We need a short straight length of 800 A busway with one plug-in outlet, for workshops that want a machine feed where a full length won't go. It's 400 V, 50 Hz, three phases, neutral and earth, hung indoors in air up to 35 °C. Volume is 3,000 a year. One fitter lifts it, so 14 kg at most. It must meet IEC 61439-6: 70 K rise at the contacts, 55 K on the housing, 6 kV impulse, and a fault of 30 kA for 1 s with a 63 kA peak. IP40 joined and shut; no finger may touch live metal when the outlet is open.

It has to fit what we already sell. Housing: 570 long, 130 wide, 115 high. Hangers and tap-off box clamp under inward edges 2 mm thick, 121 mm apart. Joint covers take M8 screws 100 apart, 17 from each end. The joint pack takes five blades at 15 mm pitch, 58 high, reaching 102 beyond the housing and bare for the last 45; four are 4 mm thick, the earth 2. The 250 A box weighs 20 kg, is 340 long and sits centred on the outlet. It has three jaws at 38 mm pitch and two midway between, in a row 72 mm away. Each jaw is two 1.5 mm leaves, 35 wide and 1.2 open, in a shroud, and slides with 100 N. Earth must connect first. Whatever closes the outlet stays attached, clears the box, opens with one finger (20 N at most) and stays where it's left.

Works cost should be under €220. We're a busbar shop with one assembly bench, and there's no money for left- and right-hand versions of any tool.

---

**What the current and the fault ask**

1. **Copper bars.** The joint pack fixes each live bar at 4 x 58 mm. With round edges that is 229 mm², or 3.5 A/mm² at 800 A. At 100 °C copper has about 0.10 mΩ/m, so three phases lose 3 x 800² x 0.0001 = 192 W/m, or 150 W over 774 mm. Aluminium has about 1.6 times the resistance and would lose some 310 W/m in the same size. The earth bar is 2 x 58, 115 mm², half a phase.

2. **Bars face to face in film, not spaced in air.** Bars running straight through at the pack's 15 mm pitch would need no bends. But 11 mm of still air resists heat by 0.011/0.03 = 0.37 m²K/W. The film and pad on each side of a packed stack come to 0.00125/0.15 + 0.00075/0.5 = 0.0098. Convection and radiation would help the air gap, but not nearly forty times. So the bars lie at 5.5 mm pitch and fan out beyond the housing: the outer ones step 14.25 mm, the inner ones 4.75. N's bar turned end for end is L3's, and L1's is L2's.

**Keeping the stack thin where the outlet joins it**

3. **Film.** Each live bar has 0.5 mm of polyester tape, with a 0.5 mm leaf between neighbours: 1.5 mm between phases. A 0.75 mm binding makes 1.25 mm to earth.

4. **Brazed tabs.** A tab in one piece with L3's bar would need strip about 100 mm wide instead of 58, most of the extra being scrap. That is too much copper for the cost aim. Separate tabs, 2.5 x 40 mm (2.5 A/mm² at 250 A), overlap the bars by 10 mm in milled seats, flush with the bar's face. The earth tab is 2 mm thick and butt welded.

5. **Alternate rows.** With the order PE, N, L1, L2, L3, neighbouring bars have their tabs in different rows. The tape is built up to 1 mm round each live joint, but only one such lap lies in any gap. It takes the leaf's place, so the bars keep their 5.5 mm pitch. Under the outlet a 0.25 mm liner replaces the binding.

**A housing that follows the stack**

6. **Two channels and two covers, not a tube.** A closed tube can't squeeze a stack that has to slide into it. Two aluminium channels press on it through 1 mm silicone sponge pads squeezed to 0.75: 0.13 MPa x 54 x 566 = 4 kN. The flanges are drilled through the covers' holes and riveted while the clamp still holds, so the nominal 26.5 mm room suits each stack.

7. **Aluminium 6063-T6.** The four extrusions weigh about 2.4 kg. Steel of the same gauges would weigh 7.0 and bring the section to 17 kg.

8. **Fault strength.** I take 31 N/mm on each side at 63 kA, an estimate to be tested. With the pads' 7 N/mm, the 4 mm web sees 38 x 61/8 = 290 N mm per mm, over 4²/6: 109 MPa away from the notches, against a yield of about 170. The end rivets are worst. By moments about the next pair, each takes 19 x 113 x 56.5/50 = 2.4 kN, or 124 MPa in shear on 5 mm steel. The rivet steel's limit, and the bearing in the countersunk 2.5 mm cover, have still to be set against that.

**Plugging in without touching copper**

9. **Jaw force.** A jaw's 100 N shouldn't work on the tape. The steps of the N, L2 and L3 tabs lie in polyurethane sealant, each inside a moulded barrier, which rests on the channel's flange and reaches under the cover. L1's tab is only joggled by 2.5 mm and passes the force down to its bar. The top cover's windows stay 8 mm from bare live copper.

10. **Open slots, no shutter.** Each tab stands in a slot 7 x 37 mm, its edges in grooves at the slot's ends, the live tips 8.5 mm below the deck. The earth tab stands 4 mm higher and connects first. A floor closes each slot to about 0.6 mm or less round the tab's neck, so a 1 mm wire can't pass from tab to tab. A shutter would stop tools too, but adds moving parts and cost. I left it out, so a tool can reach a live tab while the lid is open. An 18 x 46 mm warning on the deck beside L2's slot, in sight once the lid is open, tells fitters to keep tools out. At 0.15 mm thick it fits the 0.4 mm gap under the shut lid, and it leaves the outlet's middle free for the half lids' catches. Either half can be opened alone, so the row of L1 and L3 will then need a second such label; it fits crosswise on the deck beyond L1's slot.

11. **A lid meant to lie under the box.** A lift-off lid gets lost. This one turns 171.6° on an axis 13 mm above the cover, low enough on the bare section to lie below the edges as far as 195 mm from the outlet's middle. The box needs 170. O-rings squeezed from 1.9 to 1.35 mm brake it.

**Ends without left and right**

12. **One block and one guard, four of each.** The block is threaded right through, so it serves at either end of either cover. The guards flank the blades for their full 102 mm. Their slots let them move 2.5 mm outward but only 0.5 toward the stack.

**Making, at 3,000 a year**

- Covers and channels: two extrusion dies, each used for a pair; sawn, machined, powder coated.
- Bars: drawn copper, bent, seats milled. Tabs: blanked and cranked in a die, then tinned together with their bars.
- Leaves, liner, pads, gasket: cut on steel-rule dies.
- Barriers: compression moulded BMC, one shape for all three places.
- End blocks: die cast A380, with draft and cored pockets, then tapped.
- Guards: 2 mm S355 from a progressive die.
- Outlet base in PBT-GF30 V0 and lid in PC V0: injection moulded, with draft; slides core the hinge bores.
- Bought: 28 rivets, 16 M8 screws, M4 screws and clinch nuts, washers, earth studs and nuts, hinge pins, O-rings, label, warning label.

**Assembly**

1. Braze or weld tabs to bars, plate, and tape the live ones. Press the studs into the earth bar.
2. Stack the bars with their leaves. Add packing leaves, liner, bindings and pads.
3. Add the earth bar and both channels; tighten the earth nuts and the earth tab's screw; slide in the barriers.
4. Screw the end blocks to each cover on the bench, where a torque wrench reaches.
5. Put the stack between the covers, clamp, drill and rivet.
6. Apply the sealant round the tabs' steps. Screw on the guards.
7. Fit gasket, base, warning label, lid, rings, pins and label.
8. Test insulation and phase order.

**Check against the brief**

- Housing 570 x 130 x 115 mm, blades 102 beyond: met. The shut lid is flush with the edges.
- Clamping edges (2 mm thick, 121 apart), blades (58 high, 15 pitch, bare for 45) and jaw positions (38 and 19 mm, rows 72 apart): met.
- M8 threads: places met, 100 apart and 17 from the ends; depth not shown. Our own screws leave 24.5 - 13.9 = 10.6 mm for the joint cover's. An M8 x 20 with our washers would strike them through a cover under 5.8 mm thick, so check the screws we sell and shorten ours if they meet.
- 14 kg: met, 12.2 by estimate.
- Temperature rise: to be tested. I estimate 60 K on the bars and 30 K on the housing.
- 6 kV impulse: to be tested. The least air gap from bare live copper to earthed metal is 8 mm, against 5.5 needed.
- 30 kA for 1 s and 63 kA peak: to be tested. The bars heat by about 130 K in that second, from 95 to some 225 °C; the tape's maker must show that class B polyester and its adhesive bear it. The channels are least certain at their notches, where the web loses its flange; the stress there must be worked out before release.
- IP40 and finger safety: to be tested, the half lids' seam included.
- 20 kg box: to be tested beside the windows. Elsewhere, if only 30 mm of web helps, 100 N x 34 mm over 31 mm³ gives about 110 MPa, below the 170 at yield.
- Earth first: met, by 4 mm.
- Lid attached: met.
- Lid clear of a centred 340 mm box: missed with the joint cover on, if its screws and washers match ours. On the bare section it is clear, but the open lid passes only 2.5 mm above the end block at the joint cover's screws and comes to rest on them. The box fouls it once they stand about 10 mm high, and an M8 head with two washers takes 8 + 1.6 + 2 = 11.6. Further out it rises about 16 mm above the edges, so a box over 380 mm must sit off centre. Two equal half lids, hinged at opposite ends, must replace it: each reaches 2 x 94.5 = 189 mm from the middle, short of the blocks at 251.
- One finger, 20 N: to be tested on each half lid. The present catch needs about 9 N before friction. A coefficient of 0.3 on its 45° nib makes that 9 x 1.3/0.7 = 17 N, and the rings' drag comes on top, so the new catches need a softer tongue. The present one and the finger tab also sit at the outlet's end. The halves open from the middle, where room for both must still be found.
- Lid stays where it's left: to be tested.
- No handed tools: met.
- 3,000 a year on one bench: not shown. The assembly steps must be timed, the sealant's cure included.
- €220: not costed. Brazed tabs, shared dies and repeated parts serve it; the half lids and key add to it, and must be in the costing that release waits for.

Two more trade-offs: the riveted body is replaced whole, not repaired, and the ends have no key, so phase order must be tested after joining. A section turned round brings L3's blade within 2 mm of N's place and could make the neutral live; a key that suits the joint pack we sell must stop that.

The half lids, their second warning and the key also hold up release: none is in the model that follows, and the key's shape, place and fit must still be worked out on the pack itself.

design.py (build123d, millimetres) builds the pieces and their assembly, and ends with product, the parts list, where each made piece names the folder of its shop programs. Its other words: bodies: what moves as one, the first standing still; joins: how the copies of a body hold; joints: a tree, each at 0 in the pose drawn; after: joints that move first; holds_by: the pair that keeps a setting, or hand, or load; stops: copies that meet at the end of a range; cables: drawn only; order: each copy with the way it comes from, and how far; show: about six seconds of the product at work; stands: false if it is held, hung or bolted down; mounted: what a wall, door or bench holds; set: formed after fitting; part_of: the larger machine; in_place: wound, tied or threaded where it sits; limbs: a latch, tab or flap that bends as part of its piece; carries: the load of its use; yearly: how many are made in a year; spec: the ratings, loads, sizes and flows of such a product; turn: leaves its place by turning; drives: what moves each axis; tools: tool points with their payload. Part 1 of 2:

FILE: design.py
"""Sandwich busway, 800 A, five wires: a straight section with one tap-off outlet."""
from itertools import pairwise
from math import atan, degrees, radians, tan

from build123d import *


# Housing
WIDTH, LENGTH, HEIGHT = 130, 570, 115
WEB_T, LIP_T = 2.5, 2
LIP_OUT, LIP_IN, RETURN_W = 24.5, 4.5, 4.5  # a cover's lips beyond its web, away from the stack and toward it
PROFILE_R = 0.4
HOLLOW_W, HOLLOW_DEPTH, HOLLOW_FLANK = 26, 0.5, 1.5  # the web is hollowed over the stack, so that a cover seats on the flanges and never on tape
SLING_D, SLING_X, SLING_Y = 13, 51.5, 215  # holes to hoist it by; they stay empty in service
CHANNEL_T, FLANGE_T, FLANGE_W, CHANNEL_R = 4, 3, 27.5, 2
RIVET_X, RIVET_HEAD, RIVET_CROWN = 28.5, 8.8, 0.3
RIVET_D, RIVET_HOLE, RIVET_SINK, RIVET_TAIL_D, RIVET_TAIL_H = 5, 5.2, 8.4, 7.5, 2.5
RIVET_ROWS = (0, 76, 172, 222)  # from the middle
STUD_Y, STUD_L = 245, 16  # studs that bond the earth bar to the housing

# Conductors and insulation
BAR_T, EARTH_T, BAR_H = 4, 2, 58
OVERHANG, BARE = 102, 45  # a blade beyond the housing, and its contact length
BLADE_PITCH = 15
FAN_FROM, FAN_TO, FAN_R = 16, 43, 8  # the bends' corners, from the housing's end
WRAP_T, BINDING_T = 0.5, 0.75
JOINT_T, JOINT_LAP = 1, 15  # the tape's build where it is lapped: up a tab, and round its bar to that far each side of it
COLLAR_FROM, COLLAR_TO, COLLAR_T, COLLAR_R = 2, 13, 2.5, 1.5  # further turns of the binding brace the bars where they part
LEAF_H = 54  # film bonded between neighbours, from each collar's face to the laps, which take its place
LAP_GAP = 1  # leaves and bindings end short of the laps
PAD_T, PAD_SET, PAD_L = 1, 0.75, 566  # a pad on each side, free and squeezed, keeps the whole length of the stack pressed

# Tap-off tabs
TAB_PITCH, ROW_Y = 19, 36
TAB_T, TAB_W, TAB_LEAD = 2.5, 40, 0.8  # 2.5 A/mm2 at 250 A; the nose enters a jaw that is 1.2 open and spreads each leaf 0.65
TAB_LAP, SEAT_R, SEAT_PLAY = 10, 3.5, 0.1  # a tab's foot lies flush in a seat in its bar's face, which locates it all three ways
TAB_R, JOGGLE_FROM, JOGGLE_TO = 2, -2.8, 1  # the bends' inside radius, and the heights of the middle tab's joggle
TAB_TOP, EARTH_LEAD = 14, 4  # above the cover, which leaves 11 of bare copper for a jaw; the earth tab makes first
STEP_GAP = 0.5  # a tab's taped step passes clear of the neighbouring bar's tape, and of the base above it
BEDDING_T, BEDDING_TOP = 1, -0.5  # sealant fills a barrier round the step, wherever that lies: its depth under the tape, and its level
PORT_X, PORT_EARTH_X, PORT_L, PORT_R = 51, 40, 56, 5
NOTCH_L, NOTCH_DEPTH = 48.5, 6  # a channel's flange is cut away where a live tab steps across it
BARRIER_PLAY, BARRIER_WALL, BARRIER_TONGUE, BARRIER_R = 0.25, 2, 4, 1
BOND_X, BOND_HOLE = 25, 5.5  # a screw holds the earth tab down on the earth channel's flange

# End blocks and guards
BLOCK_W, BLOCK_L, BLOCK_CHAMFER = 123, 34, 2.5
BLOCK_WALL, BLOCK_END, POCKET_R, POCKET_FLOOR_R = 2, 5, 1.5, 0.8
BLOCK_WEB = 3  # between the upper and the lower pocket
RELIEF_R, RELIEF_DEPTH = 10, 4  # a flute in each end cores out the metal behind the boss
BLOCK_PLAY = 0.8  # under and beside the lips' returns, so that a block slides in from the cover's end
BOSS_X, BOSS_D, BARREL_X, BARREL_D = 50, 14, 23.5, 13
CAST_DRAFT_IN, CAST_DRAFT_OUT = 3, 1.5
GUARD_T, GUARD_R, GUARD_FLANGE, GUARD_CORNER = 2, 2, 26, 5
GUARD_SHIFT = 2
SETBACK, SETBACK_H = 1.5, 66  # beside the stack the flange's edge stands back from the binding

# Outlet; heights are above the top cover
OUTLET_W, OUTLET_L, OUTLET_R, DRAFT = 116, 177, 5, 1
LID_H, LID_EDGE = 8, 2
LID_T, ROOF_T = 2, 1.6  # skirt and roof
DIMPLE_D, DIMPLE_H, GATE_D = 6, 0.3, 3  # the gate's stub, trimmed flush in the middle of the lid
GRIP_ROOT, GRIP_TIP, GRIP_L, GRIP_H, GRIP_R = 29, 16, 14, 5, 2.5  # finger tab
GRIP_WALL, GRIP_BEAD, GRIP_BEAD_H, GRIP_EDGE, BLEND_R = 1.5, 0.8, 1, 0.8, 0.4
KNUCKLE_X, KNUCKLE_W, KNUCKLE_R, KNUCKLE_TOP = 43, 9, 4.5, 22
HINGE_Z = 13  # low, so that the open lid sinks between the cover's lips and a box seats over it
KNUCKLE_GAP, STRAP_T, STRAP_R, LUG_W = 1.5, 2.8, 0.5, 3
KNUCKLE_CORE_D, KNUCKLE_CORE_Z = 3, 18.7  # a hole cores out the arm above each closed eye
PIN_D, PIN_L, PIN_LEAD, LUG_BORE, KNUCKLE_BORE = 5, 18, 0.3, 5.1, 5.2
KNURL_D, KNURL_L, KNURL_TEETH = 5.3, 3, 30  # the pin's knurled end bites into the inner lug
RING_BORE, RING_CORD, RING_ROOM = 4.8, 1.9, 1.35  # a squeezed rubber ring each side of a knuckle brakes the lid, and stays on its pin
BASE_T, RIB_T, RIB_FOOT, ROOT_R, RIM_PLAY, RIM_SWING, DECK_GAP = 2, 1.4, 6, 0.6, 0.3, 1, 0.4
RECESS = (24, 52, 4)  # across, along, corner radius; five recesses take the shrouds of the box's jaws
RECESS_Z = 14  # their floors
SLOT = (7, 42, 1.5)
SLOT_LEAD, MOUTH_LEAD = 0.8, 0.4  # chamfers lead the shroud on and the jaw in
FLOOR_T, NECK_PLAY, NECK_FLARE = 1, 0.4, 20  # a floor closes each slot round its tab's neck, so that no wire of 1 mm gets from one tab to another
GUIDE_L, GUIDE_PLAY = 2.5, 0.3  # each end of a slot is thickened and grooved to centre the tab
WELL_X, WELL_Y, WELL_D, WELL_WALL, WELL_FLOOR, WELL_R = 46, 75, 9, 1.5, 3, 0.4
WELL_KEY = 5  # one screw is out of the pattern, so the base fits one way only
GASKET_T, GASKET_SET, GASKET_W, GASKET_INSET = 1.5, 1, 5.5, 0.2  # free and squeezed
TONGUE_W, TONGUE_T, TONGUE_L, TONGUE_GAP = 16, 1.1, 12, 1.2  # the lid's catch lies inside the base, away from the finger
CATCH_PORT, SHUT_OFF = (19, 5, 1), 3  # its opening in the deck, and that opening's draft
EYE_W, EYE_H, EYE_BAR, NIB_W, NIB_BITE, NIB_LAND = 4, 3.5, 1.5, 2.4, 0.8, 0.5
CATCH_BEND = 6.5  # degrees by which the nib bends the tongue aside
LABEL_W, LABEL_L, LABEL_T, LABEL_X, LABEL_Y = 17, 13, 0.15, 27, -121
WARNING, WARNING_X = (18, 46, 2), 43  # across, along, corner radius; it lies on the deck beside L2's slot, under the shut lid

# Fasteners
M8, M8_PITCH, M8_CLEAR, M8_LEAD = 8, 1.25, 9, 0.3
HEAD_D, HEAD_H, HEAD_EDGE, KEY_AF, KEY_DEPTH = 13, 8, 0.8, 6, 4.4
SCREW_L, THREAD_TIP = 20, 0.6
WASHER, SPRING_WASHER, SPLIT_W = (8.4, 16, 1.6), (8.2, 12.7, 2), 0.5  # bore, outside, thickness
M6, M6_CLEAR, NUT_AF, NUT_H = 6, 6.6, 10, 5.2
CONICAL_WASHER = (6.4, 14, 1.5)
M4, M4_CLEAR, PAN_SCREW_L, PAN_D, PAN_H, PAN_R = 4, 4.8, 10, 8, 3.1, 1.6
BASE_WASHER, BASE_SPRING_WASHER = (4.3, 8, 0.5), (4.1, 7, 1.2)
CROSS_L, CROSS_W, CROSS_DEPTH = 4.4, 1, 1.8
CLINCH_HOLE, CLINCH_SHANK, CLINCH_D, CLINCH_H = 5.4, 0.9, 7.9, 2

# Sizes that follow
END_Y, MID_Z = LENGTH / 2, HEIGHT / 2
TOP_Z = HEIGHT - LIP_OUT  # the top cover's outer face
BLOCK_Y, SCREW_RISE = END_Y - BLOCK_L / 2, MID_Z - LIP_OUT / 2  # from the housing's middle to an end block's
SHOULDER_Z = LIP_OUT / 2 - LIP_T - BLOCK_PLAY  # from a block's middle to its steps under the lips' returns
INNER_H = HEIGHT - 2 * (LIP_OUT + WEB_T)
WRAPPED_T, WRAPPED_H = BAR_T + 2 * WRAP_T, BAR_H + 2 * WRAP_T
LEAF_T, JOINT_L = JOINT_T - WRAP_T, TAB_W + 2 * JOINT_LAP  # neighbours have their tabs in different rows, so one lap lies in each gap
STACK_PITCH = WRAPPED_T + LEAF_T
STACK_W = 3 * STACK_PITCH + WRAPPED_T
STACK_X = EARTH_T / 2  # the middle of the four live bars
SIDE_X = (STACK_W + EARTH_T) / 2 + BINDING_T + PAD_SET
EARTH_X = EARTH_T / 2 - SIDE_X
BAR_X = [STACK_X + k * STACK_PITCH for k in (-1.5, -0.5, 0.5, 1.5)]  # N, L1, L2, L3
OUTER_STEP, INNER_STEP = (k * (STACK_PITCH - BLADE_PITCH) for k in (1.5, 0.5))  # from the stack to the blade
EARTH_BLADE_X = STACK_X - 2.5 * BLADE_PITCH
EARTH_STEP = EARTH_BLADE_X - EARTH_X
LIVE_EXIT, EARTH_EXIT = [(0, FAN_FROM)], [(0, COLLAR_FROM), (BINDING_T + PAD_SET - COLLAR_T, COLLAR_TO)]  # the earth bar follows the collar
GUARD_X = EARTH_T / 2 - EARTH_BLADE_X + GUARD_T
BAR_TOP = MID_Z + BAR_H / 2 - TOP_Z  # the tabs' heights count from the top cover's outer face
TAB_FOOT, STEP_Z = BAR_TOP - TAB_LAP, BAR_TOP + WRAP_T + STEP_GAP + JOINT_T  # the copper's lower end, and the underside of its step
BED_Z, TAPE_TOP = STEP_Z - JOINT_T - BEDDING_T, STEP_Z + TAB_T + TAB_R
SLOT_FOOT = STEP_Z + TAB_T + JOINT_T + STEP_GAP
SLOT_FLOOR = SLOT_FOOT + FLOOR_T
BARRIER_BACK = SIDE_X + 2 * BARRIER_PLAY
SEAT_L, SEAT_X = TAB_W + 2 * SEAT_PLAY, (BAR_T - TAB_T) / 2
LINER_T, LINER_L = BINDING_T - LEAF_T, 2 * (ROW_Y + LAP_GAP) + JOINT_L  # an open trough takes the binding's place over the laps
LINER_RISE = TOP_Z - MID_Z + STEP_Z - TAB_R  # from the bars' middle to where the tabs bend outward
LEAF_L = END_Y + COLLAR_TO - LINER_L / 2
TABS = {  # root x, blade x, row y
    "PE": (EARTH_X, -2 * TAB_PITCH, ROW_Y),
    "N": (BAR_X[0] - SEAT_X, -TAB_PITCH, -ROW_Y),
    "L1": (BAR_X[1] - SEAT_X, 0, ROW_Y),
    "L2": (BAR_X[2] + SEAT_X, TAB_PITCH, -ROW_Y),
    "L3": (BAR_X[3] + SEAT_X, 2 * TAB_PITCH, ROW_Y),
}
LIVE = ("N", "L1", "L2", "L3")
BARS = dict(zip(LIVE, zip(BAR_X, (OUTER_STEP, INNER_STEP, -INNER_STEP, -OUTER_STEP))))  # x in the stack, step to the blade
SLOTS = [(blade, y) for _, blade, y in TABS.values()]
PORTS = [((PORT_X - PORT_EARTH_X) / 2, ROW_Y, PORT_X + PORT_EARTH_X), (0, -ROW_Y, 2 * PORT_X)]  # middle x and y, width
WELLS = [(-WELL_X, -WELL_Y), (-WELL_X, WELL_Y), (WELL_X, WELL_Y), (WELL_X, WELL_KEY - WELL_Y)]
SIDE_NOTCHES, EARTH_NOTCHES, BOND_NUT = (-ROW_Y, ROW_Y), (ROW_Y,), (BOND_X - SIDE_X, -ROW_Y)  # on the channels; the earth channel lies end for end
RIVET_YS = sorted({way * y for y in RIVET_ROWS for way in (-1, 1)})
COVER_RIVETS = 2 * len(RIVET_YS)
SEAM_Z = LIP_OUT - LID_H
DECK_Z = LIP_OUT - ROOF_T - DECK_GAP
RIM_W, RIM_L = OUTLET_W - 2 * (LID_T + RIM_PLAY), OUTLET_L - 2 * (LID_T + RIM_SWING)
GASKET_RIM = (OUTLET_W - 2 * GASKET_INSET, OUTLET_L - 2 * GASKET_INSET, OUTLET_R)
GASKET_WINDOW = (GASKET_RIM[0] - 2 * GASKET_W, GASKET_RIM[1] - 2 * GASKET_W, OUTLET_R / 2)
HINGE_Y, STRAP_Z = OUTLET_L / 2 + KNUCKLE_GAP + KNUCKLE_R, KNUCKLE_TOP - STRAP_T
ARM_HOLES = ((KNUCKLE_BORE, HINGE_Z), (KNUCKLE_CORE_D, KNUCKLE_CORE_Z))
FORK_GAP = KNUCKLE_W + 2 * RING_ROOM
FORK_OUTSIDE = KNUCKLE_X + FORK_GAP / 2 + LUG_W
TONGUE_Y = BASE_T + TONGUE_GAP - RIM_L / 2  # its face toward the nib
TONGUE_ROOT = LIP_OUT - ROOF_T
CATCH_Z = TONGUE_ROOT - TONGUE_L + EYE_BAR
LID_OPEN = round(180 - 2 * degrees(atan((LIP_OUT - HINGE_Z) / (END_Y - BLOCK_L - HINGE_Y))), 1)  # it lies on the far block

ON = (Align.CENTER, Align.CENTER, Align.MIN)
UNDER = (Align.CENTER, Align.CENTER, Align.MAX)


def lean(height, angle):
    return height * tan(radians(angle))


# Housing


def extrusion_section(corners):
    with BuildSketch() as section:
        Polygon(*[(u, v) for u, v, _ in corners], align=None)
        for u, v, radius in corners:
            if radius:
                fillet(section.vertices().sort_by_distance((u, v, 0))[0], radius)
    return section.sketch


def cover_corners():
    """The H-shaped extrusion, each corner with its radius; the web's face that lies on the flanges is at height 0."""
    x, top = WIDTH / 2, WEB_T + LIP_OUT
    lip = [(x - LIP_T, 0), (x - LIP_T, -LIP_IN), (x, -LIP_IN), (x, top), (x - RETURN_W, top),
           (x - RETURN_W, top - LIP_T), (x - LIP_T, top - LIP_T), (x - LIP_T, WEB_T)]
    half = [(HOLLOW_W / 2, HOLLOW_DEPTH, 0), (HOLLOW_W / 2 + HOLLOW_FLANK, 0, 0), *[(u, v, PROFILE_R) for u, v in lip]]
    return half + [(-u, v, radius) for u, v, radius in reversed(half)]


def make_bottom_cover():
    section = extrusion_section(cover_corners())
    with BuildPart() as cover:
        extrude(Plane.XZ * section, END_Y, both=True)
        with Locations((0, 0, WEB_T)):
            with GridLocations(2 * SLING_X, 2 * SLING_Y, 2, 2):
                Hole(SLING_D / 2)
            with GridLocations(2 * BOSS_X, 2 * BLOCK_Y, 2, 2):
                Hole(M8_CLEAR / 2)
            with Locations(*[(x, y) for x in (-RIVET_X, RIVET_X) for y in RIVET_YS]):
                CounterSinkHole(RIVET_HOLE / 2, RIVET_SINK / 2, counter_sink_angle=90)
    return cover.part


def make_top_cover():
    plain = make_bottom_cover()
    with BuildPart() as cover:
        add(plain)
        with BuildSketch():
            for x, y, width in PORTS:
                with Locations((x, y)):
                    RectangleRounded(width, PORT_L, PORT_R)
            with Locations(*WELLS):
                Circle(CLINCH_HOLE / 2)
        extrude(amount=WEB_T, mode=Mode.SUBTRACT)
    return cover.part


def channel_corners():
    """The side extrusion, each corner with its radius; the face that presses on the stack lies at 0."""
    top = INNER_H / 2
    half = [(CHANNEL_T, top - FLANGE_T, CHANNEL_R), (FLANGE_W, top - FLANGE_T, PROFILE_R), (FLANGE_W, top, PROFILE_R), (0, top, CHANNEL_R)]
    return half + [(u, -v, radius) for u, v, radius in reversed(half)]


def notched_channel(notches):
    section = extrusion_section(channel_corners())
    with BuildPart() as channel:
        extrude(Plane.XZ * section, END_Y, both=True)
        with Locations(*[(RIVET_X - SIDE_X, y) for y in RIVET_YS]):  # drilled through the covers' holes while the stack is clamped
            Hole(RIVET_HOLE / 2)
        with Locations(*[(FLANGE_W / 2, y, INNER_H / 2) for y in notches]):
            Box(2 * FLANGE_W, NOTCH_L, 2 * NOTCH_DEPTH, mode=Mode.SUBTRACT)
    return channel.part


def make_side_channel():
    return notched_channel(SIDE_NOTCHES)


def make_earth_channel():
    plain = notched_channel(EARTH_NOTCHES)
    with BuildPart() as channel:
        add(plain)
        with Locations(Plane.YZ), Locations((-STUD_Y, 0), (STUD_Y, 0)):
            Hole(M6_CLEAR / 2)
        with Locations((*BOND_NUT, INNER_H / 2)):
            Hole(CLINCH_HOLE / 2, FLANGE_T)
    return channel.part


# Conductors and insulation


def fan_corners(step, reach, exit_bends=LIVE_EXIT):
    """A bar runs straight through the housing, and steps aside to its blade at each end."""
    half = [(x, END_Y + y) for x, y in (*exit_bends, (step, FAN_TO), (step, reach))]
    return [(x, -y) for x, y in reversed(half)] + half


def fan_path(step, reach, exit_bends=LIVE_EXIT):
    with BuildLine() as path:
        FilletPolyline(*fan_corners(step, reach, exit_bends), radius=FAN_R)
    return path.wire()


def bar(step, tab_y, thick=BAR_T, exit_bends=LIVE_EXIT):
    """Flat copper with full round edges, and a seat for its tab's foot in the outward face; in the earth bar it goes right through."""
    path = fan_path(step, OVERHANG, exit_bends)
    with BuildPart() as flat:
        with BuildSketch(Plane.XZ.offset(END_Y + OVERHANG)), Locations((step, 0)):
            SlotOverall(BAR_H, thick, rotation=90)
        sweep(path=path)
        with BuildSketch(Plane.YZ.offset(-thick / 2)), Locations((tab_y, BAR_H / 2)):
            RectangleRounded(SEAT_L, 2 * TAB_LAP, SEAT_R)
        extrude(amount=TAB_T, both=True, mode=Mode.SUBTRACT)
    return flat.part


def make_outer_bar():
    """N; turned end for end, L3."""
    return bar(OUTER_STEP, -ROW_Y)


def make_inner_bar():
    """L1; turned end for end, L2."""
    return bar(INNER_STEP, ROW_Y)


def make_earth_bar():
    plain = bar(EARTH_STEP, ROW_Y, EARTH_T, EARTH_EXIT)
    with BuildPart() as earth:
        add(plain)
        with Locations(Plane.YZ), Locations((-STUD_Y, 0), (STUD_Y, 0)):
            Hole(M6 / 2)
    return earth.part


def make_wrap(pole):
    """Layers of film along a bar, lapped to a double build over its brazed joint and up its tab, as far as the three contacts."""
    (x, step), (root, _, y) = BARS[pole], TABS[pole]
    path, crank = fan_path(step, OVERHANG - BARE), tab_path(pole)
    at_root = Pos(root - x, y, TOP_Z - MID_Z)
    with BuildPart() as film:
        with BuildSketch(Plane.XZ.offset(-y)):
            SlotOverall(BAR_H + 2 * JOINT_T, BAR_T + 2 * JOINT_T, rotation=90)
        extrude(amount=JOINT_L / 2, both=True)
        for on_bar, on_tab, mode in ((WRAP_T, JOINT_T, Mode.ADD), (0, 0, Mode.SUBTRACT)):
            with BuildSketch(Plane.XZ.offset(END_Y + OVERHANG - BARE)), Locations((step, 0)):
                SlotOverall(BAR_H + 2 * on_bar, BAR_T + 2 * on_bar, rotation=90)
            sweep(path=path, mode=mode)
            with BuildSketch(Plane(at_root).offset(TAB_FOOT)):
                Rectangle(TAB_T + 2 * on_tab, TAB_W + 2 * on_tab)
            sweep(path=at_root * crank, mode=mode)
        split(bisect_by=Plane(at_root).offset(TAPE_TOP), keep=Keep.BOTTOM)
    return film.part


def strip(length, thick):
    """A sheet as high as the flat of a bar."""
    with BuildPart() as sheet:
        with BuildSketch():
            Rectangle(LEAF_H, length)
        extrude(amount=thick / 2, both=True)
    return sheet.part


def make_interleaf():
    return strip(LEAF_L, LEAF_T)


def make_packing_leaf():
    """It levels an outer bar's face with its lap, in the row where that bar has no tab."""
    return strip(JOINT_L, LEAF_T)


def make_pressure_pad():
    """Sponge that conducts heat, not yet squeezed."""
    return strip(PAD_L, PAD_T)


def stack_outline(build):
    """The four wrapped bars together, under insulation of that build."""
    with BuildSketch() as outline:
        RectangleRounded(STACK_W + 2 * build, WRAPPED_H + 2 * build, WRAPPED_T / 2 + build)
    return outline.sketch


def make_stack_binding():
    """Tape round the four live bars, from the liner to a collar outside the housing; height 0 is the housing's end."""
    bore, band, collar = (stack_outline(build) for build in (0, BINDING_T, COLLAR_T))
    root, nose = Plane.XY.offset(COLLAR_FROM), Plane.XY.offset(COLLAR_TO)
    with BuildPart() as binding:
        extrude(root * band, LINER_L / 2 - END_Y - COLLAR_FROM)
        loft([root * band, nose * collar], ruled=True)
        fillet(binding.edges().group_by(Axis.Z)[-1], COLLAR_R)
        extrude(bore, END_Y, both=True, mode=Mode.SUBTRACT)
    return binding.part


def make_stack_liner():
    """Folded film that insulates the tabs' joints from the housing and leads the bars' heat to it."""
    outside, inside = stack_outline(BINDING_T), stack_outline(LEAF_T)
    with BuildPart() as liner:
        with BuildSketch(Plane.XZ):
            add(outside)
            add(inside, mode=Mode.SUBTRACT)
            Rectangle(2 * STACK_W, INNER_H, align=(Align.CENTER, Align.MIN), mode=Mode.SUBTRACT)
            with GridLocations(STACK_W + 2 * LEAF_T + LINER_T, 0, 2, 1):
                Rectangle(LINER_T, LINER_RISE, align=(Align.CENTER, Align.MIN))
        extrude(amount=LINER_L / 2, both=True)
    return liner.part


# Tap-off tabs; each is built about its root, with height 0 on the top cover


def tab_sizes(pole):
    """A tab's thickness and its height."""
    return (TAB_T, TAB_TOP) if pole in LIVE else (EARTH_T, TAB_TOP + EARTH_LEAD)


def tab_corners(pole):
    """A tab rises from its bar, steps aside and rises again in its slot. A live step is bedded in a barrier, the earth's lies on the channel's flange."""
    (root, blade, _), (thick, top) = TABS[pole], tab_sizes(pole)
    run = (STEP_Z if pole in LIVE else -WEB_T) + thick / 2
    start, end = (run, run) if blade else (JOGGLE_FROM, JOGGLE_TO)  # the middle tab is only joggled
    return [(0, TAB_FOOT), (0, start), (blade - root, end), (blade - root, top)]


def tab_path(pole):
    with BuildLine(Plane.XZ) as path:
        FilletPolyline(*tab_corners(pole), radius=TAB_R + tab_sizes(pole)[0] / 2)
    return path.line


def make_tab(pole):
    path = tab_path(pole)
    with BuildPart() as tab:
        with BuildSketch(Plane.XY.offset(TAB_FOOT)):
            Rectangle(tab_sizes(pole)[0], TAB_W)
        sweep(path=path)
        fillet(tab.edges().filter_by(Axis.X).group_by(Axis.Z)[0], SEAT_R)
        chamfer(tab.edges().group_by(Axis.Z)[-1], TAB_LEAD)  # lead-in for the jaws
        if pole not in LIVE:
            with Locations((-BOND_X - EARTH_X, 0)):
                Hole(BOND_HOLE / 2)
    return tab.part


def barrier_trough():
    """The room in a barrier for the taped step of a tab and its bedding, open toward the stack."""
    return drafted((2 * (PORT_X - BARRIER_TONGUE), NOTCH_L - 2 * (BARRIER_PLAY + BARRIER_WALL), BARRIER_WALL), 0, BED_Z, 0, -SHUT_OFF)


def make_outlet_barrier():
    """Insulator that fills a channel's notch and bears a jaw's push and pull. Its rim lies on the flange in the cover's window, its tongue under the cover."""
    flange, trough, from_back = Plane.XY.offset(-WEB_T), barrier_trough(), (Align.MIN, Align.CENTER)
    with BuildPart() as barrier:
        with BuildSketch(flange), Locations((BARRIER_BACK, 0)):
            RectangleRounded(PORT_X + BARRIER_TONGUE - BARRIER_BACK, NOTCH_L - 2 * BARRIER_PLAY, BARRIER_R, align=from_back)
        extrude(amount=BARRIER_PLAY - NOTCH_DEPTH, taper=DRAFT)
        with BuildSketch(flange) as rim, Locations((BARRIER_BACK, 0)):
            Rectangle(PORT_X - BARRIER_PLAY - BARRIER_BACK, PORT_L - 4 * BARRIER_PLAY, align=from_back)
            fillet(rim.vertices().group_by(Axis.X)[-1], PORT_R)
        extrude(amount=WEB_T - BARRIER_PLAY, taper=SHUT_OFF)
        add(trough, mode=Mode.SUBTRACT)
    return barrier.part


def make_bedding(pole):
    """Sealant that cures in a barrier round the step of a tab, and so carries it without pinching its tape. L2's, turned end for end, is N's."""
    trough, crank, at_root = barrier_trough(), tab_path(pole), Pos(TABS[pole][0])
    with BuildPart() as bedding:
        add(trough)
        split(bisect_by=Plane.YZ.offset(BARRIER_BACK + BARRIER_PLAY))
        split(bisect_by=Plane.XY.offset(BEDDING_TOP), keep=Keep.BOTTOM)
        with BuildSketch(Plane(at_root).offset(TAB_FOOT)):
            Rectangle(TAB_T + 2 * JOINT_T, TAB_W + 2 * JOINT_T)
        sweep(path=at_root * crank, mode=Mode.SUBTRACT)
    return bedding.part


# Ends


def end_block_casting():
    """Die casting, parted at its shoulders; two slides form the long faces and core the barrels."""
    top, x = LIP_OUT / 2, BLOCK_W / 2
    neck, shoulder = WIDTH / 2 - RETURN_W - BLOCK_PLAY, SHOULDER_Z
    ledge = shoulder - BLOCK_WALL
    heel = x - lean(ledge + top - BLOCK_CHAMFER, CAST_DRAFT_OUT)
    half = [(heel - BLOCK_CHAMFER, -top), (heel, BLOCK_CHAMFER - top), (x, ledge), (x, shoulder),
            (neck, shoulder), (neck - lean(top - shoulder, CAST_DRAFT_IN), top)]
    depth = top - BLOCK_WEB / 2
    with BuildPart() as pocket:
        with BuildSketch(Plane.XY.offset(top)) as mouth:
            Rectangle(BLOCK_W - 2 * BLOCK_END, BLOCK_L - 2 * BLOCK_WALL)
            with Locations((-BOSS_X, 0), (BOSS_X, 0)):
                Circle(BOSS_D / 2, mode=Mode.SUBTRACT)
            corners = mouth.vertices().group_by(Axis.X)
            fillet(corners[0] + corners[-1], POCKET_R)
        extrude(amount=-depth)
        draft(pocket.faces().sort_by(Axis.Z)[1:-1], Plane.XY.offset(top), -CAST_DRAFT_IN)
        with Locations(Plane.XZ), Locations((-BARREL_X, 0), (BARREL_X, 0)):
            Cylinder(BARREL_D / 2, BLOCK_L, mode=Mode.SUBTRACT)
        fillet(pocket.edges().filter_by(Axis.Y).filter_by_position(Axis.X, -BOSS_X, BOSS_X), POCKET_R)
        fillet(pocket.faces().group_by(Axis.Z)[0].edges().filter_by(Axis.X), POCKET_FLOOR_R)
    with BuildPart() as flute:
        Cone(RELIEF_R + lean(LIP_OUT, CAST_DRAFT_OUT), RELIEF_R, LIP_OUT, align=UNDER)
        fillet(flute.edges().sort_by(Axis.Z)[-1], POCKET_R)
    with BuildPart() as block:
        with BuildSketch(Plane.XZ):
            Polygon(*half, *[(-u, v) for u, v in reversed(half)], align=None)
        extrude(amount=BLOCK_L / 2, both=True)
        add(pocket.part, mode=Mode.SUBTRACT)
        add(pocket.part, rotation=(180, 0, 0), mode=Mode.SUBTRACT)  # the pocket toward the cover
        with Locations((0, 0, ledge)), PolarLocations(x + RELIEF_R - RELIEF_DEPTH, 2):
            add(flute.part, mode=Mode.SUBTRACT)
    return block.part


def make_end_block():
    casting = end_block_casting()
    with BuildPart() as block:
        add(casting)
        with Locations((-BOSS_X, 0, LIP_OUT / 2), (BOSS_X, 0, LIP_OUT / 2)):  # M8 through: the block's screw below, the joint cover's above
            CounterSinkHole(M8 / 2, M8 / 2 + M8_LEAD, counter_sink_angle=90)
        for face in (Plane.XZ, Plane.XZ.reverse()):  # M8 through, for the guards
            with Locations(face.offset(BLOCK_L / 2)), Locations((-BARREL_X, 0), (BARREL_X, 0)):
                CounterSinkHole(M8 / 2, M8 / 2 + M8_LEAD, counter_sink_angle=90)
    return block.part


def make_guard_plate():
    """Built about its outer corner; the flange lies on y = 0 and reaches toward -x."""
    with BuildPart() as guard:
        with BuildSketch() as section:
            Polygon((0, 0), (-GUARD_FLANGE, 0), (-GUARD_FLANGE, -GUARD_T), (-GUARD_T, -GUARD_T),
                    (-GUARD_T, -OVERHANG), (0, -OVERHANG), align=None)
            fillet(section.vertices().sort_by_distance((-GUARD_T, -GUARD_T, 0))[0], GUARD_R)
            fillet(section.vertices().sort_by_distance((0, 0, 0))[0], GUARD_R + GUARD_T)
        extrude(amount=HEIGHT / 2, both=True)
        fillet(guard.edges().filter_by(Axis.X).group_by(Axis.Y)[0], GUARD_CORNER)
        with BuildSketch(Plane.XZ):
            with Locations((BARREL_X - GUARD_SHIFT / 2 - GUARD_X, 0)), GridLocations(0, 2 * SCREW_RISE, 1, 2):
                SlotCenterToCenter(GUARD_SHIFT, M8_CLEAR)
            with Locations((SETBACK / 2 - GUARD_FLANGE, 0)):
                Trapezoid(SETBACK_H + 2 * SETBACK, SETBACK, 45, rotation=-90)
        extrude(amount=GUARD_T, mode=Mode.SUBTRACT)
    return guard.part


# Outlet; built about its middle, with height 0 on the top cover


def drafted(size, wall, start, end, angle):
    """A rounded prism, (across, along, radius) with a wall round it at height start, that narrows by the angle toward height end."""
    across, along, radius = size
    with BuildPart() as prism:
        with BuildSketch(Plane.XY.offset(start)):
            RectangleRounded(across + 2 * wall, along + 2 * wall, radius + wall)
        extrude(amount=end - start)
        draft(prism.faces().sort_by(Axis.Z)[1:-1], Plane.XY.offset(start), angle if end > start else -angle)
    return prism.part


def shroud_recess():
    """The room that runs round a slot's wall, from the deck down."""
    room, wall = drafted(RECESS, 0, DECK_Z, RECESS_Z, DRAFT), drafted(SLOT, BASE_T, DECK_Z, RECESS_Z, -DRAFT)
    with BuildPart() as recess:
        add(room)
        add(wall, mode=Mode.SUBTRACT)
        fillet(recess.edges().group_by(Axis.Z)[0], ROOT_R)
    return recess.part


def recess_cup():
    """What hangs under the deck at each tab: the recess's wall and floor, and the slot's wall, which ends clear of the tab's step."""
    underside = RECESS_Z - BASE_T
    bowl, wall = drafted(RECESS, BASE_T, DECK_Z, underside, DRAFT), drafted(SLOT, BASE_T, SLOT_FOOT, underside, -DRAFT / 2)
    with BuildPart() as cup:
        add(bowl)
        fillet(cup.edges().group_by(Axis.Z)[0], BASE_T + ROOT_R)
        add(wall)
        floor = cup.faces().filter_by(Plane.XY).sort_by(Axis.Z)[1]
        fillet(floor.inner_wires()[0].edges(), ROOT_R)
    return cup.part


def jaw_slot(pole):
    """The room inside a slot's wall: a pocket for the jaw, a groove in each end for the tab's edge, and a flared opening in the floor for its neck."""
    thick, neck = tab_sizes(pole)[0], NECK_PLAY + (JOINT_T if pole in LIVE else 0)
    mouth, floor = (SLOT[0], SLOT[1] - 2 * GUIDE_L, ROOT_R), Plane.XY.offset(SLOT_FLOOR)
    pocket, lead = drafted(mouth, 0, DECK_Z - MOUTH_LEAD, SLOT_FLOOR, DRAFT / 2), drafted(mouth, 0, DECK_Z - MOUTH_LEAD, DECK_Z, -45)
    with BuildPart() as slot:
        add([pocket, lead])
        with BuildSketch(floor):
            Rectangle(thick + 2 * GUIDE_PLAY, TAB_W + 2 * GUIDE_PLAY)
        extrude(amount=DECK_Z - SLOT_FLOOR, taper=-DRAFT / 2)
        with BuildSketch(floor):
            RectangleRounded(thick + 2 * neck, TAB_W + 2 * neck, NECK_PLAY)
        extrude(amount=-FLOOR_T, taper=-NECK_FLARE)
    return slot.part


def catch_port():
    """The opening through which the lid's tongue reaches the nib."""
    port = drafted(CATCH_PORT, 0, DECK_Z, CATCH_Z + NIB_BITE, SHUT_OFF)
    return Pos(0, TONGUE_Y + TONGUE_T / 2) * port


def make_outlet_base():
    ceiling, foot = DECK_Z - BASE_T, WELL_D / 2 + WELL_WALL
    recess, cup = shroud_recess(), recess_cup()
    port, slots = catch_port(), [Pos(place) * jaw_slot(pole) for pole, place in zip(TABS, SLOTS)]
    with BuildPart() as room:  # the hollow, less the cups, the rib between the rows and the screw wells
        with BuildSketch(Plane.XY.offset(GASKET_SET)):
            RectangleRounded(OUTLET_W - 2 * BASE_T, OUTLET_L - 2 * BASE_T, OUTLET_R - BASE_T)
        extrude(amount=SEAM_Z - BASE_T - GASKET_SET, taper=DRAFT)
        fillet(room.edges().group_by(Axis.Z)[-1], ROOT_R)
        with BuildSketch(Plane.XY.offset(SEAM_Z - BASE_T)):
            RectangleRounded(RIM_W - 2 * BASE_T, RIM_L - 2 * BASE_T, BASE_T / 2)
        extrude(amount=DECK_Z - SEAM_Z, taper=DRAFT)
        with Locations(*SLOTS):
            add(cup, mode=Mode.SUBTRACT)
        with BuildSketch(Plane.XY.offset(RIB_FOOT)):
            Rectangle(OUTLET_W, RIB_T)
        extrude(amount=ceiling - RIB_FOOT, taper=-DRAFT / 2, mode=Mode.SUBTRACT)
        with Locations(*WELLS):
            Cone(foot, foot + lean(DECK_Z, DRAFT), DECK_Z, align=ON, mode=Mode.SUBTRACT)
        rib_ends = room.edges().filter_by_position(Axis.Y, -RIB_T, RIB_T).filter_by_position(Axis.Z, RIB_FOOT + ROOT_R, ceiling - ROOT_R)
        fillet(room.edges().group_by(Axis.Z)[-1] + rib_ends, ROOT_R)
    with BuildPart() as well:
        Cone(WELL_D / 2, WELL_D / 2 + lean(DECK_Z, DRAFT), DECK_Z, align=ON)
        fillet(well.edges().sort_by(Axis.Z)[0], WELL_R)
    with BuildPart() as lug:  # one cheek of a hinge fork
        with BuildSketch(Plane.YZ):
            back, wall = HINGE_Y + KNUCKLE_R, OUTLET_L / 2 - BASE_T
            Polygon((wall, GASKET_SET), (back + lean(HINGE_Z - GASKET_SET, DRAFT), GASKET_SET), (back, HINGE_Z),
                    (HINGE_Y, SEAM_Z - RIM_SWING), (wall, SEAM_Z - RIM_SWING), align=None)
            with Locations((HINGE_Y, HINGE_Z)):
                Circle(KNUCKLE_R)
        extrude(amount=LUG_W, both=True)
        with BuildSketch(Plane.XY.offset(GASKET_SET)), Locations((0, HINGE_Y)):
            Rectangle(LUG_W, 4 * KNUCKLE_R)
        extrude(amount=LIP_OUT, taper=DRAFT / 2, mode=Mode.INTERSECT)
    with BuildPart() as base:
        with BuildSketch(Plane.XY.offset(GASKET_SET)):
            RectangleRounded(OUTLET_W, OUTLET_L, OUTLET_R)
        extrude(amount=SEAM_Z - GASKET_SET, taper=DRAFT)
        with BuildSketch(Plane.XY.offset(SEAM_Z)):  # the rim that the lid's skirt laps
            RectangleRounded(RIM_W, RIM_L, OUTLET_R - LID_T)
        extrude(amount=DECK_Z - SEAM_Z, taper=DRAFT)
        ledge = base.faces().filter_by(Plane.XY).sort_by(Axis.Z)[1]
        fillet(ledge.inner_wires()[0].edges() + base.edges().group_by(Axis.Z)[-1], ROOT_R)
        with GridLocations(2 * KNUCKLE_X, 0, 2, 1), GridLocations(FORK_GAP + LUG_W, 0, 2, 1):
            add(lug.part)
        roots = base.edges().filter_by_position(Axis.Y, OUTLET_L / 2 - RIM_PLAY, OUTLET_L / 2).filter_by_position(Axis.Z, GASKET_T, SEAM_Z - BASE_T)
        fillet(roots.filter_by_position(Axis.X, -FORK_OUTSIDE, FORK_OUTSIDE), ROOT_R)
        add(room.part, mode=Mode.SUBTRACT)
        add(port, mode=Mode.SUBTRACT)
        with BuildSketch(Plane.YZ):  # the nib of the catch: 45 degrees to open, 30 to shut
            peak, rim, wall = TONGUE_Y + NIB_BITE, (BASE_T - RIM_L) / 2, (BASE_T - OUTLET_L) / 2
            low, high, step = CATCH_Z + NIB_BITE, CATCH_Z + NIB_BITE + NIB_LAND, SEAM_Z - BASE_T / 2
            Polygon((peak, low), (peak, high), (rim, high + lean(peak - rim, 60)), (rim, step), (wall, step), (wall, low + wall - peak), align=None)
        extrude(amount=NIB_W / 2, both=True)
        with Locations(*SLOTS):
            add(recess, mode=Mode.SUBTRACT)
        crowns = base.faces().filter_by(Plane.XY).group_by(Axis.Z)[-1].sort_by(SortBy.AREA)[:-1]
        chamfer(crowns.edges(), SLOT_LEAD)
        add(slots, mode=Mode.SUBTRACT)
        with Locations(*WELLS):
            Cone(foot, foot + lean(GASKET_SET, DRAFT), GASKET_SET, align=ON)  # feet that limit the gasket's squeeze
            with Locations((0, 0, WELL_FLOOR)):
                add(well.part, mode=Mode.SUBTRACT)
            Hole(M4_CLEAR / 2, DECK_Z)
        with Locations(Plane.YZ), Locations((HINGE_Y, HINGE_Z)):
            Hole(LUG_BORE / 2, OUTLET_W)
    return base.part


def grip_outline(grow):
    """The finger tab's plan, which runs into the lid's skirt; shrunk, the hollow under it."""
    front = -OUTLET_L / 2
    back = front + LID_T / 2 + min(grow, 0) / 2
    root, tip = GRIP_ROOT / 2 + grow, GRIP_TIP / 2 + grow / 2
    with BuildSketch() as outline:
        Polygon((-tip, front - GRIP_L - grow), (tip, front - GRIP_L - grow), (root, back), (-root, back), align=None)
        fillet(outline.vertices().group_by(Axis.Y)[0], GRIP_R + grow)
    return outline.sketch


def catch_eye():
    """The window in the lid's tongue, which snaps over the base's nib."""
    with BuildSketch(Plane.XZ.offset(-TONGUE_Y - TONGUE_T)) as eye, Locations((0, CATCH_Z + EYE_H / 2)):
        RectangleRounded(EYE_W, EYE_H, BLEND_R)
    return eye.sketch


def hinge_arm():
    """The right arm, about its middle plane: a strap from the lid's skirt, and a closed eye beneath it. Its holes widen outward as their cores leave."""
    front, back, belly, skirt = HINGE_Y - KNUCKLE_R, HINGE_Y + KNUCKLE_R, lean(SEAM_Z - HINGE_Z, DRAFT), (OUTLET_L - LID_T) / 2
    with BuildPart() as arm:
        with BuildSketch(Plane.YZ) as side:
            Polygon((front, HINGE_Z), (back, HINGE_Z), (back + belly, SEAM_Z), (back - belly, KNUCKLE_TOP),
                    (skirt, KNUCKLE_TOP), (skirt, STRAP_Z), (front - lean(STRAP_Z - HINGE_Z, DRAFT), STRAP_Z), align=None)
            fillet(side.vertices().sort_by_distance((back, KNUCKLE_TOP, 0))[0], KNUCKLE_R)
            fillet(side.vertices().sort_by_distance((front, STRAP_Z, 0))[0], STRAP_R)
            with Locations((HINGE_Y, HINGE_Z)):
                Circle(KNUCKLE_R)
        extrude(amount=KNUCKLE_W / 2, both=True)
        for bore, z in ARM_HOLES:
            with Locations((0, HINGE_Y, z)):
                Cone(bore / 2, bore / 2 + lean(KNUCKLE_W, DRAFT), KNUCKLE_W, rotation=(0, 90, 0), mode=Mode.SUBTRACT)
    return arm.part


def make_outlet_lid():
    seam, eye, arm = Plane.XY.offset(SEAM_Z), catch_eye(), Pos(KNUCKLE_X) * hinge_arm()
    grip, bead, hollow = (seam * grip_outline(grow) for grow in (0, GRIP_BEAD, -GRIP_WALL))
    with BuildPart() as room:
        with BuildSketch(seam):
            RectangleRounded(OUTLET_W - 2 * LID_T, OUTLET_L - 2 * LID_T, OUTLET_R - LID_T)
        extrude(amount=LID_H - ROOF_T, taper=DRAFT)
        fillet(room.edges().group_by(Axis.Z)[-1], ROOT_R)
        with BuildSketch(seam):  # a chamfer leads the skirt over the base's rim
            RectangleRounded(OUTLET_W - 2 * (LID_T - ROOT_R), OUTLET_L - 2 * (LID_T - ROOT_R), OUTLET_R - LID_T + ROOT_R)
        extrude(amount=LID_T, taper=45)
    with BuildPart() as finger_room:
        extrude(hollow, GRIP_H - LID_T, taper=3 * DRAFT)
        fillet(finger_room.edges().group_by(Axis.Z)[-1], ROOT_R)
    with BuildPart() as finger_tab:
        extrude(grip, GRIP_H, taper=3 * DRAFT)
        fillet(finger_tab.edges().group_by(Axis.Z)[-1].sort_by(Axis.Y)[:-1], GRIP_EDGE)
    with BuildPart() as grip_bead:
        extrude(bead, GRIP_BEAD_H, taper=3 * DRAFT)
        extrude(grip_bead.faces().sort_by(Axis.Z)[-1], GRIP_BEAD_H, taper=45)
    with BuildPart() as lid:
        with BuildSketch(seam):
            RectangleRounded(OUTLET_W, OUTLET_L, OUTLET_R)
        extrude(amount=LID_H, taper=DRAFT)
        fillet(lid.edges().group_by(Axis.Z)[-1], LID_EDGE)
        with Locations((0, 0, LIP_OUT)):
            Cone(DIMPLE_D / 2 - 2 * DIMPLE_H, DIMPLE_D / 2, DIMPLE_H, align=UNDER, mode=Mode.SUBTRACT)
            Cylinder(GATE_D / 2, DIMPLE_H, align=UNDER)
        add(finger_tab.part)
        front = lid.edges().filter_by_position(Axis.Y, -OUTLET_L / 2, BLEND_R - OUTLET_L / 2).filter_by_position(Axis.X, -GRIP_ROOT, GRIP_ROOT)
        fillet(front.filter_by_position(Axis.Z, SEAM_Z + BLEND_R, SEAM_Z + GRIP_H + BLEND_R), BLEND_R)
        add(grip_bead.part)
        add(arm)
        mirror(arm, about=Plane.YZ)
        back = lid.faces().sort_by_distance((0, OUTLET_L / 2, STRAP_Z))[0]
        fillet(back.inner_wires().edges(), STRAP_R)
        add(room.part, mode=Mode.SUBTRACT)
        add(finger_room.part, mode=Mode.SUBTRACT)
        with BuildSketch(Plane.XY.offset(TONGUE_ROOT)), Locations((0, TONGUE_Y)):
            Rectangle(TONGUE_W, TONGUE_T, align=(Align.CENTER, Align.MIN))
        extrude(amount=-TONGUE_L, taper=DRAFT / 2)
        roof = lid.faces().sort_by_distance((0, TONGUE_Y / 2, TONGUE_ROOT))[0]
        fillet(roof.inner_wires()[0].edges(), BLEND_R)
        extrude(eye, 2 * TONGUE_T, mode=Mode.SUBTRACT)
    return lid.part


def make_outlet_gasket():
    with BuildPart() as gasket:
        with BuildSketch():
            RectangleRounded(*GASKET_RIM)
            RectangleRounded(*GASKET_WINDOW, mode=Mode.SUBTRACT)
        extrude(amount=GASKET_T)
    return gasket.part


# Bought parts


def make_label():
    with BuildPart() as label:
        with BuildSketch():
            Ellipse(LABEL_W / 2, LABEL_L / 2)
        extrude(amount=LABEL_T)
    return label.part


def make_warning_label():
    with BuildPart() as label:
        with BuildSketch():
            RectangleRounded(*WARNING)
        extrude(amount=LABEL_T)
    return label.part


def make_rivet():
    """Countersunk, GB/T 869, as set; the cover's face lies at z = 0."""
    grip, brim = WEB_T + FLANGE_T, (RIVET_HEAD - RIVET_SINK) / 2
    with BuildPart() as rivet:
        with Locations((0, 0, brim)):
            Cylinder(RIVET_HEAD / 2, RIVET_CROWN - brim, align=ON)
            Cone(RIVET_D / 2, RIVET_HEAD / 2, (RIVET_HEAD - RIVET_D) / 2, align=UNDER)
        Cylinder(RIVET_D / 2, grip, align=UNDER)
        with Locations((0, 0, -grip)):
            Cylinder(RIVET_TAIL_D / 2, RIVET_TAIL_H, align=UNDER)
        chamfer(rivet.edges().sort_by(Axis.Z)[0], RIVET_CROWN)
    return rivet.part


def make_socket_screw():
    """ISO 4762 M8."""
    with BuildPart() as screw:
        Cylinder(HEAD_D / 2, HEAD_H, align=ON)
        chamfer(screw.edges().sort_by(Axis.Z)[-1], HEAD_EDGE)
        Cylinder(M8 / 2, SCREW_L, align=UNDER)
        chamfer(screw.edges().sort_by(Axis.Z)[0], THREAD_TIP)
        with BuildSketch(Plane.XY.offset(HEAD_H)):
            RegularPolygon(KEY_AF / 2, 6, major_radius=False)
        extrude(amount=-KEY_DEPTH, mode=Mode.SUBTRACT)
    return screw.part


def make_washer(bore, outside, thick, split=0):
    """Plain, or a spring washer pressed flat."""
    with BuildPart() as washer:
        with BuildSketch():
            Circle(outside / 2)
            Circle(bore / 2, mode=Mode.SUBTRACT)
            if split:
                Rectangle(outside, split, align=(Align.MIN, Align.CENTER), mode=Mode.SUBTRACT)
        extrude(amount=thick)
    return washer.part


def make_earth_stud():
    """Self-clinching, M6; it takes a cable lug with a hole of 6.4."""
    with BuildPart() as stud:
        Cylinder(M6 / 2, STUD_L, align=ON)  # its ribbed head lies sunk flush in the bar
        chamfer(stud.edges().sort_by(Axis.Z)[-1], THREAD_TIP)
    return stud.part


def make_earth_nut():
    """ISO 4032 M6."""
    with BuildPart() as nut:
        with BuildSketch():
            RegularPolygon(NUT_AF / 2, 6, major_radius=False)
        extrude(amount=NUT_H)
        Hole(M6 / 2)
    return nut.part


def make_clinch_nut():
    with BuildPart() as nut:
        Cylinder(CLINCH_D / 2, CLINCH_H, align=ON)
        Cylinder(CLINCH_HOLE / 2, CLINCH_SHANK, align=UNDER)
        Hole(M4 / 2)
    return nut.part


def make_pan_screw():
    """ISO 7045 M4."""
    with BuildPart() as screw:
        Cylinder(PAN_D / 2, PAN_H, align=ON)
        fillet(screw.edges().sort_by(Axis.Z)[-1], PAN_R)
        Cylinder(M4 / 2, PAN_SCREW_L, align=UNDER)
        with BuildSketch(Plane.XY.offset(PAN_H)):
            Rectangle(CROSS_L, CROSS_W)
            Rectangle(CROSS_W, CROSS_L)
        extrude(amount=-CROSS_DEPTH, mode=Mode.SUBTRACT)
    return screw.part


def make_hinge_pin():
    """Solid, with a straight knurl at the end that goes in last."""
    tooth = KNURL_D - PIN_D
    with BuildPart() as pin:
        Cylinder(PIN_D / 2, PIN_L, align=ON)
        chamfer(pin.edges().sort_by(Axis.Z)[-1], PIN_LEAD)
        with BuildSketch(), PolarLocations(KNURL_D / 2 - tooth, KNURL_TEETH):
            RegularPolygon(tooth, 4)
        extrude(amount=KNURL_L)
    return pin.part


def make_friction_ring():
    """An O-ring, JIS B 2401 P5, stretched over its pin and not yet squeezed."""
    with BuildPart() as ring:
        Torus((PIN_D + RING_CORD) / 2, RING_CORD / 2)
    return ring.part

if __name__ == "__main__":
    middle, outlet = Pos(0, 0, MID_Z), Pos(0, 0, TOP_Z)
    about, over = Rot(0, 0, 180), Rot(0, 180, 0)  # end for end, and upside down
    covers = [middle * turn * Pos(0, 0, TOP_Z - MID_Z) for turn in (Rot(), over)]  # their outer faces
    blocks = [face * turn * Pos(0, -BLOCK_Y, LIP_OUT / 2) for face in covers for turn in (Rot(), about)]
    guards = [middle * end * side * Pos(GUARD_X, -END_Y) for end in (Rot(), about) for side in (Rot(), over)]
    block_seats = [place * Pos(x, 0, -LIP_OUT / 2 - WEB_T) * over for place in blocks for x in (-BOSS_X, BOSS_X)]
    guard_seats = [place * Pos(BARREL_X - GUARD_X, -GUARD_T, way * SCREW_RISE) * Rot(90, 0, 0) for place in guards for way in (1, -1)]
    studs = [middle * Pos(EARTH_T - SIDE_X, y) * Rot(0, -90, 0) for y in (-STUD_Y, STUD_Y)]
    stud_seats = [place * Pos(0, 0, EARTH_T + CHANNEL_T) for place in studs]
    wells, bond = [outlet * Pos(x, y) for x, y in WELLS], outlet * Pos(-BOND_X, ROW_Y, -WEB_T)
    pan_seats = [*(well * Pos(0, 0, WELL_FLOOR) for well in wells), bond * Pos(0, 0, EARTH_T)]
    nut_seats = [*(well * Pos(0, 0, -WEB_T) for well in wells), bond * Pos(0, 0, -FLANGE_T)]
    notches = [outlet * turn * Pos(0, y) for turn, rows in ((Rot(), SIDE_NOTCHES), (about, EARTH_NOTCHES)) for y in rows]
    hinges = [outlet * Pos(way * KNUCKLE_X, HINGE_Y, HINGE_Z) * Rot(0, 90 * way, 0) for way in (-1, 1)]
    bars = dict(zip(LIVE, (middle * Pos(x) * turn for x, turn in zip(BAR_X, (Rot(), Rot(), about, about)))))
    on_edge = Rot(0, 90, 0)
    gaps = [middle * Pos((left + right) / 2, way * (LINER_L + LEAF_L) / 2) for left, right in pairwise(BAR_X) for way in (-1, 1)]
    packings = [middle * Pos(STACK_X + way * (STACK_W + LEAF_T) / 2, -way * ROW_Y) for way in (-1, 1)]
    flanks = [middle * Pos(STACK_X + way * ((STACK_W + PAD_T) / 2 + BINDING_T)) for way in (-1, 1)]
    exits = [Pos(0, way * END_Y) * Rot(-90 * way, 0, 0) for way in (-1, 1)]
    tabs = {pole: outlet * Pos(root, y) for pole, (root, _, y) in TABS.items()}
    on_washer, on_spring, on_conical = (Pos(0, 0, thick) for _, _, thick in (WASHER, SPRING_WASHER, CONICAL_WASHER))
    on_base_washer, on_base_spring = (Pos(0, 0, thick) for _, _, thick in (BASE_WASHER, BASE_SPRING_WASHER))

    outer_bar, inner_bar, barrier = make_outer_bar(), make_inner_bar(), make_outlet_barrier()
    leaf, binding, block, guard = make_interleaf(), make_stack_binding(), make_end_block(), make_guard_plate()
    packing, pad, short_bedding = make_packing_leaf(), make_pressure_pad(), make_bedding("L2")
    rivet, screw, pan_screw, ring = make_rivet(), make_socket_screw(), make_pan_screw(), make_friction_ring()
    washer, spring_washer = make_washer(*WASHER), make_washer(*SPRING_WASHER, SPLIT_W)
    base_washer, base_spring_washer = make_washer(*BASE_WASHER), make_washer(*BASE_SPRING_WASHER, SPLIT_W)
    conical_washer = make_washer(*CONICAL_WASHER)
    stud, nut, clinch_nut, pin = make_earth_stud(), make_earth_nut(), make_clinch_nut(), make_hinge_pin()

    assembly = Compound(children=[
        covers[1] * Pos(0, 0, -WEB_T) * make_bottom_cover(),  # Bottom cover-1
        covers[0] * Pos(0, 0, -WEB_T) * make_top_cover(),  # Top cover-1
        middle * Pos(SIDE_X) * make_side_channel(),  # Side channel-1
        middle * about * Pos(SIDE_X) * make_earth_channel(),  # Earth channel-1
        *[face * Pos(x, y) * rivet for face in covers for x in (-RIVET_X, RIVET_X) for y in RIVET_YS],  # Rivet
        *[bars[pole] * outer_bar for pole in ("N", "L3")],  # Outer bar
        *[bars[pole] * inner_bar for pole in ("L1", "L2")],  # Inner bar
        middle * Pos(BAR_X[0]) * make_wrap("N"),  # N wrap-1
        middle * Pos(BAR_X[1]) * make_wrap("L1"),  # L1 wrap-1
        middle * Pos(BAR_X[2]) * make_wrap("L2"),  # L2 wrap-1
        middle * Pos(BAR_X[3]) * make_wrap("L3"),  # L3 wrap-1
        *[gap * on_edge * leaf for gap in gaps],  # Interleaf
        *[place * on_edge * packing for place in packings],  # Packing leaf
        *[middle * Pos(STACK_X) * end * binding for end in exits],  # Stack binding
        middle * Pos(STACK_X) * make_stack_liner(),  # Stack liner-1
        *[flank * on_edge * pad for flank in flanks],  # Pressure pad
        middle * Pos(EARTH_X) * make_earth_bar(),  # Earth bar-1
        tabs["PE"] * make_tab("PE"),  # Earth tab-1
        tabs["N"] * make_tab("N"),  # N tab-1
        tabs["L1"] * make_tab("L1"),  # L1 tab-1
        tabs["L2"] * make_tab("L2"),  # L2 tab-1
        tabs["L3"] * make_tab("L3"),  # L3 tab-1
        *[notch * barrier for notch in notches],  # Outlet barrier
        *[notch * short_bedding for notch in notches[::2]],  # Short bedding
        notches[1] * make_bedding("L3"),  # Long bedding-1
        *[place * block for place in blocks],  # End block
        *[place * guard for place in guards],  # Guard plate
        *[seat * washer for seat in block_seats + guard_seats],  # Washer
        *[seat * on_washer * spring_washer for seat in block_seats + guard_seats],  # Spring washer
        *[seat * on_washer * on_spring * screw for seat in block_seats + guard_seats],  # Socket screw
        *[place * stud for place in studs],  # Earth stud
        *[seat * conical_washer for seat in stud_seats],  # Conical washer
        *[seat * on_conical * nut for seat in stud_seats],  # Earth nut
        outlet * make_outlet_gasket(),  # Outlet gasket-1
        outlet * make_outlet_base(),  # Outlet base-1
        outlet * make_outlet_lid(),  # Outlet lid-1
        *[hinge * Pos(0, 0, -PIN_L / 2) * pin for hinge in hinges],  # Hinge pin
        *[hinge * Pos(0, 0, way * (KNUCKLE_W + RING_ROOM) / 2) * ring for hinge in hinges for way in (-1, 1)],  # Friction ring
        *[seat * over * clinch_nut for seat in nut_seats],  # Clinch nut
        *[seat * base_washer for seat in pan_seats],  # Base washer
        *[seat * on_base_washer * base_spring_washer for seat in pan_seats],  # Base spring washer
        *[seat * on_base_washer * on_base_spring * pan_screw for seat in pan_seats],  # Base screw
        outlet * Pos(LABEL_X, LABEL_Y) * make_label(),  # Label-1
        outlet * Pos(WARNING_X, -ROW_Y, DECK_Z) * make_warning_label(),  # Warning label-1
    ])


def copies(name, first, last):
    return [f"{name}-{n}" for n in range(first, last + 1)]


def made(name, material, finish, **more):
    return {name: {"folder": name.lower().replace(" ", "_"), "material": material, "finish": finish, **more}}


def put(names, way, travel):
    return {"put": names, "from": way, "travel": travel}


def screwed(first, last, way):
    """Plain washers, spring washers and socket screws."""
    return [put(copies(name, first, last), way, travel) for name, travel in (("Washer", 10), ("Spring washer", 10), ("Socket screw", SCREW_L + 1))]
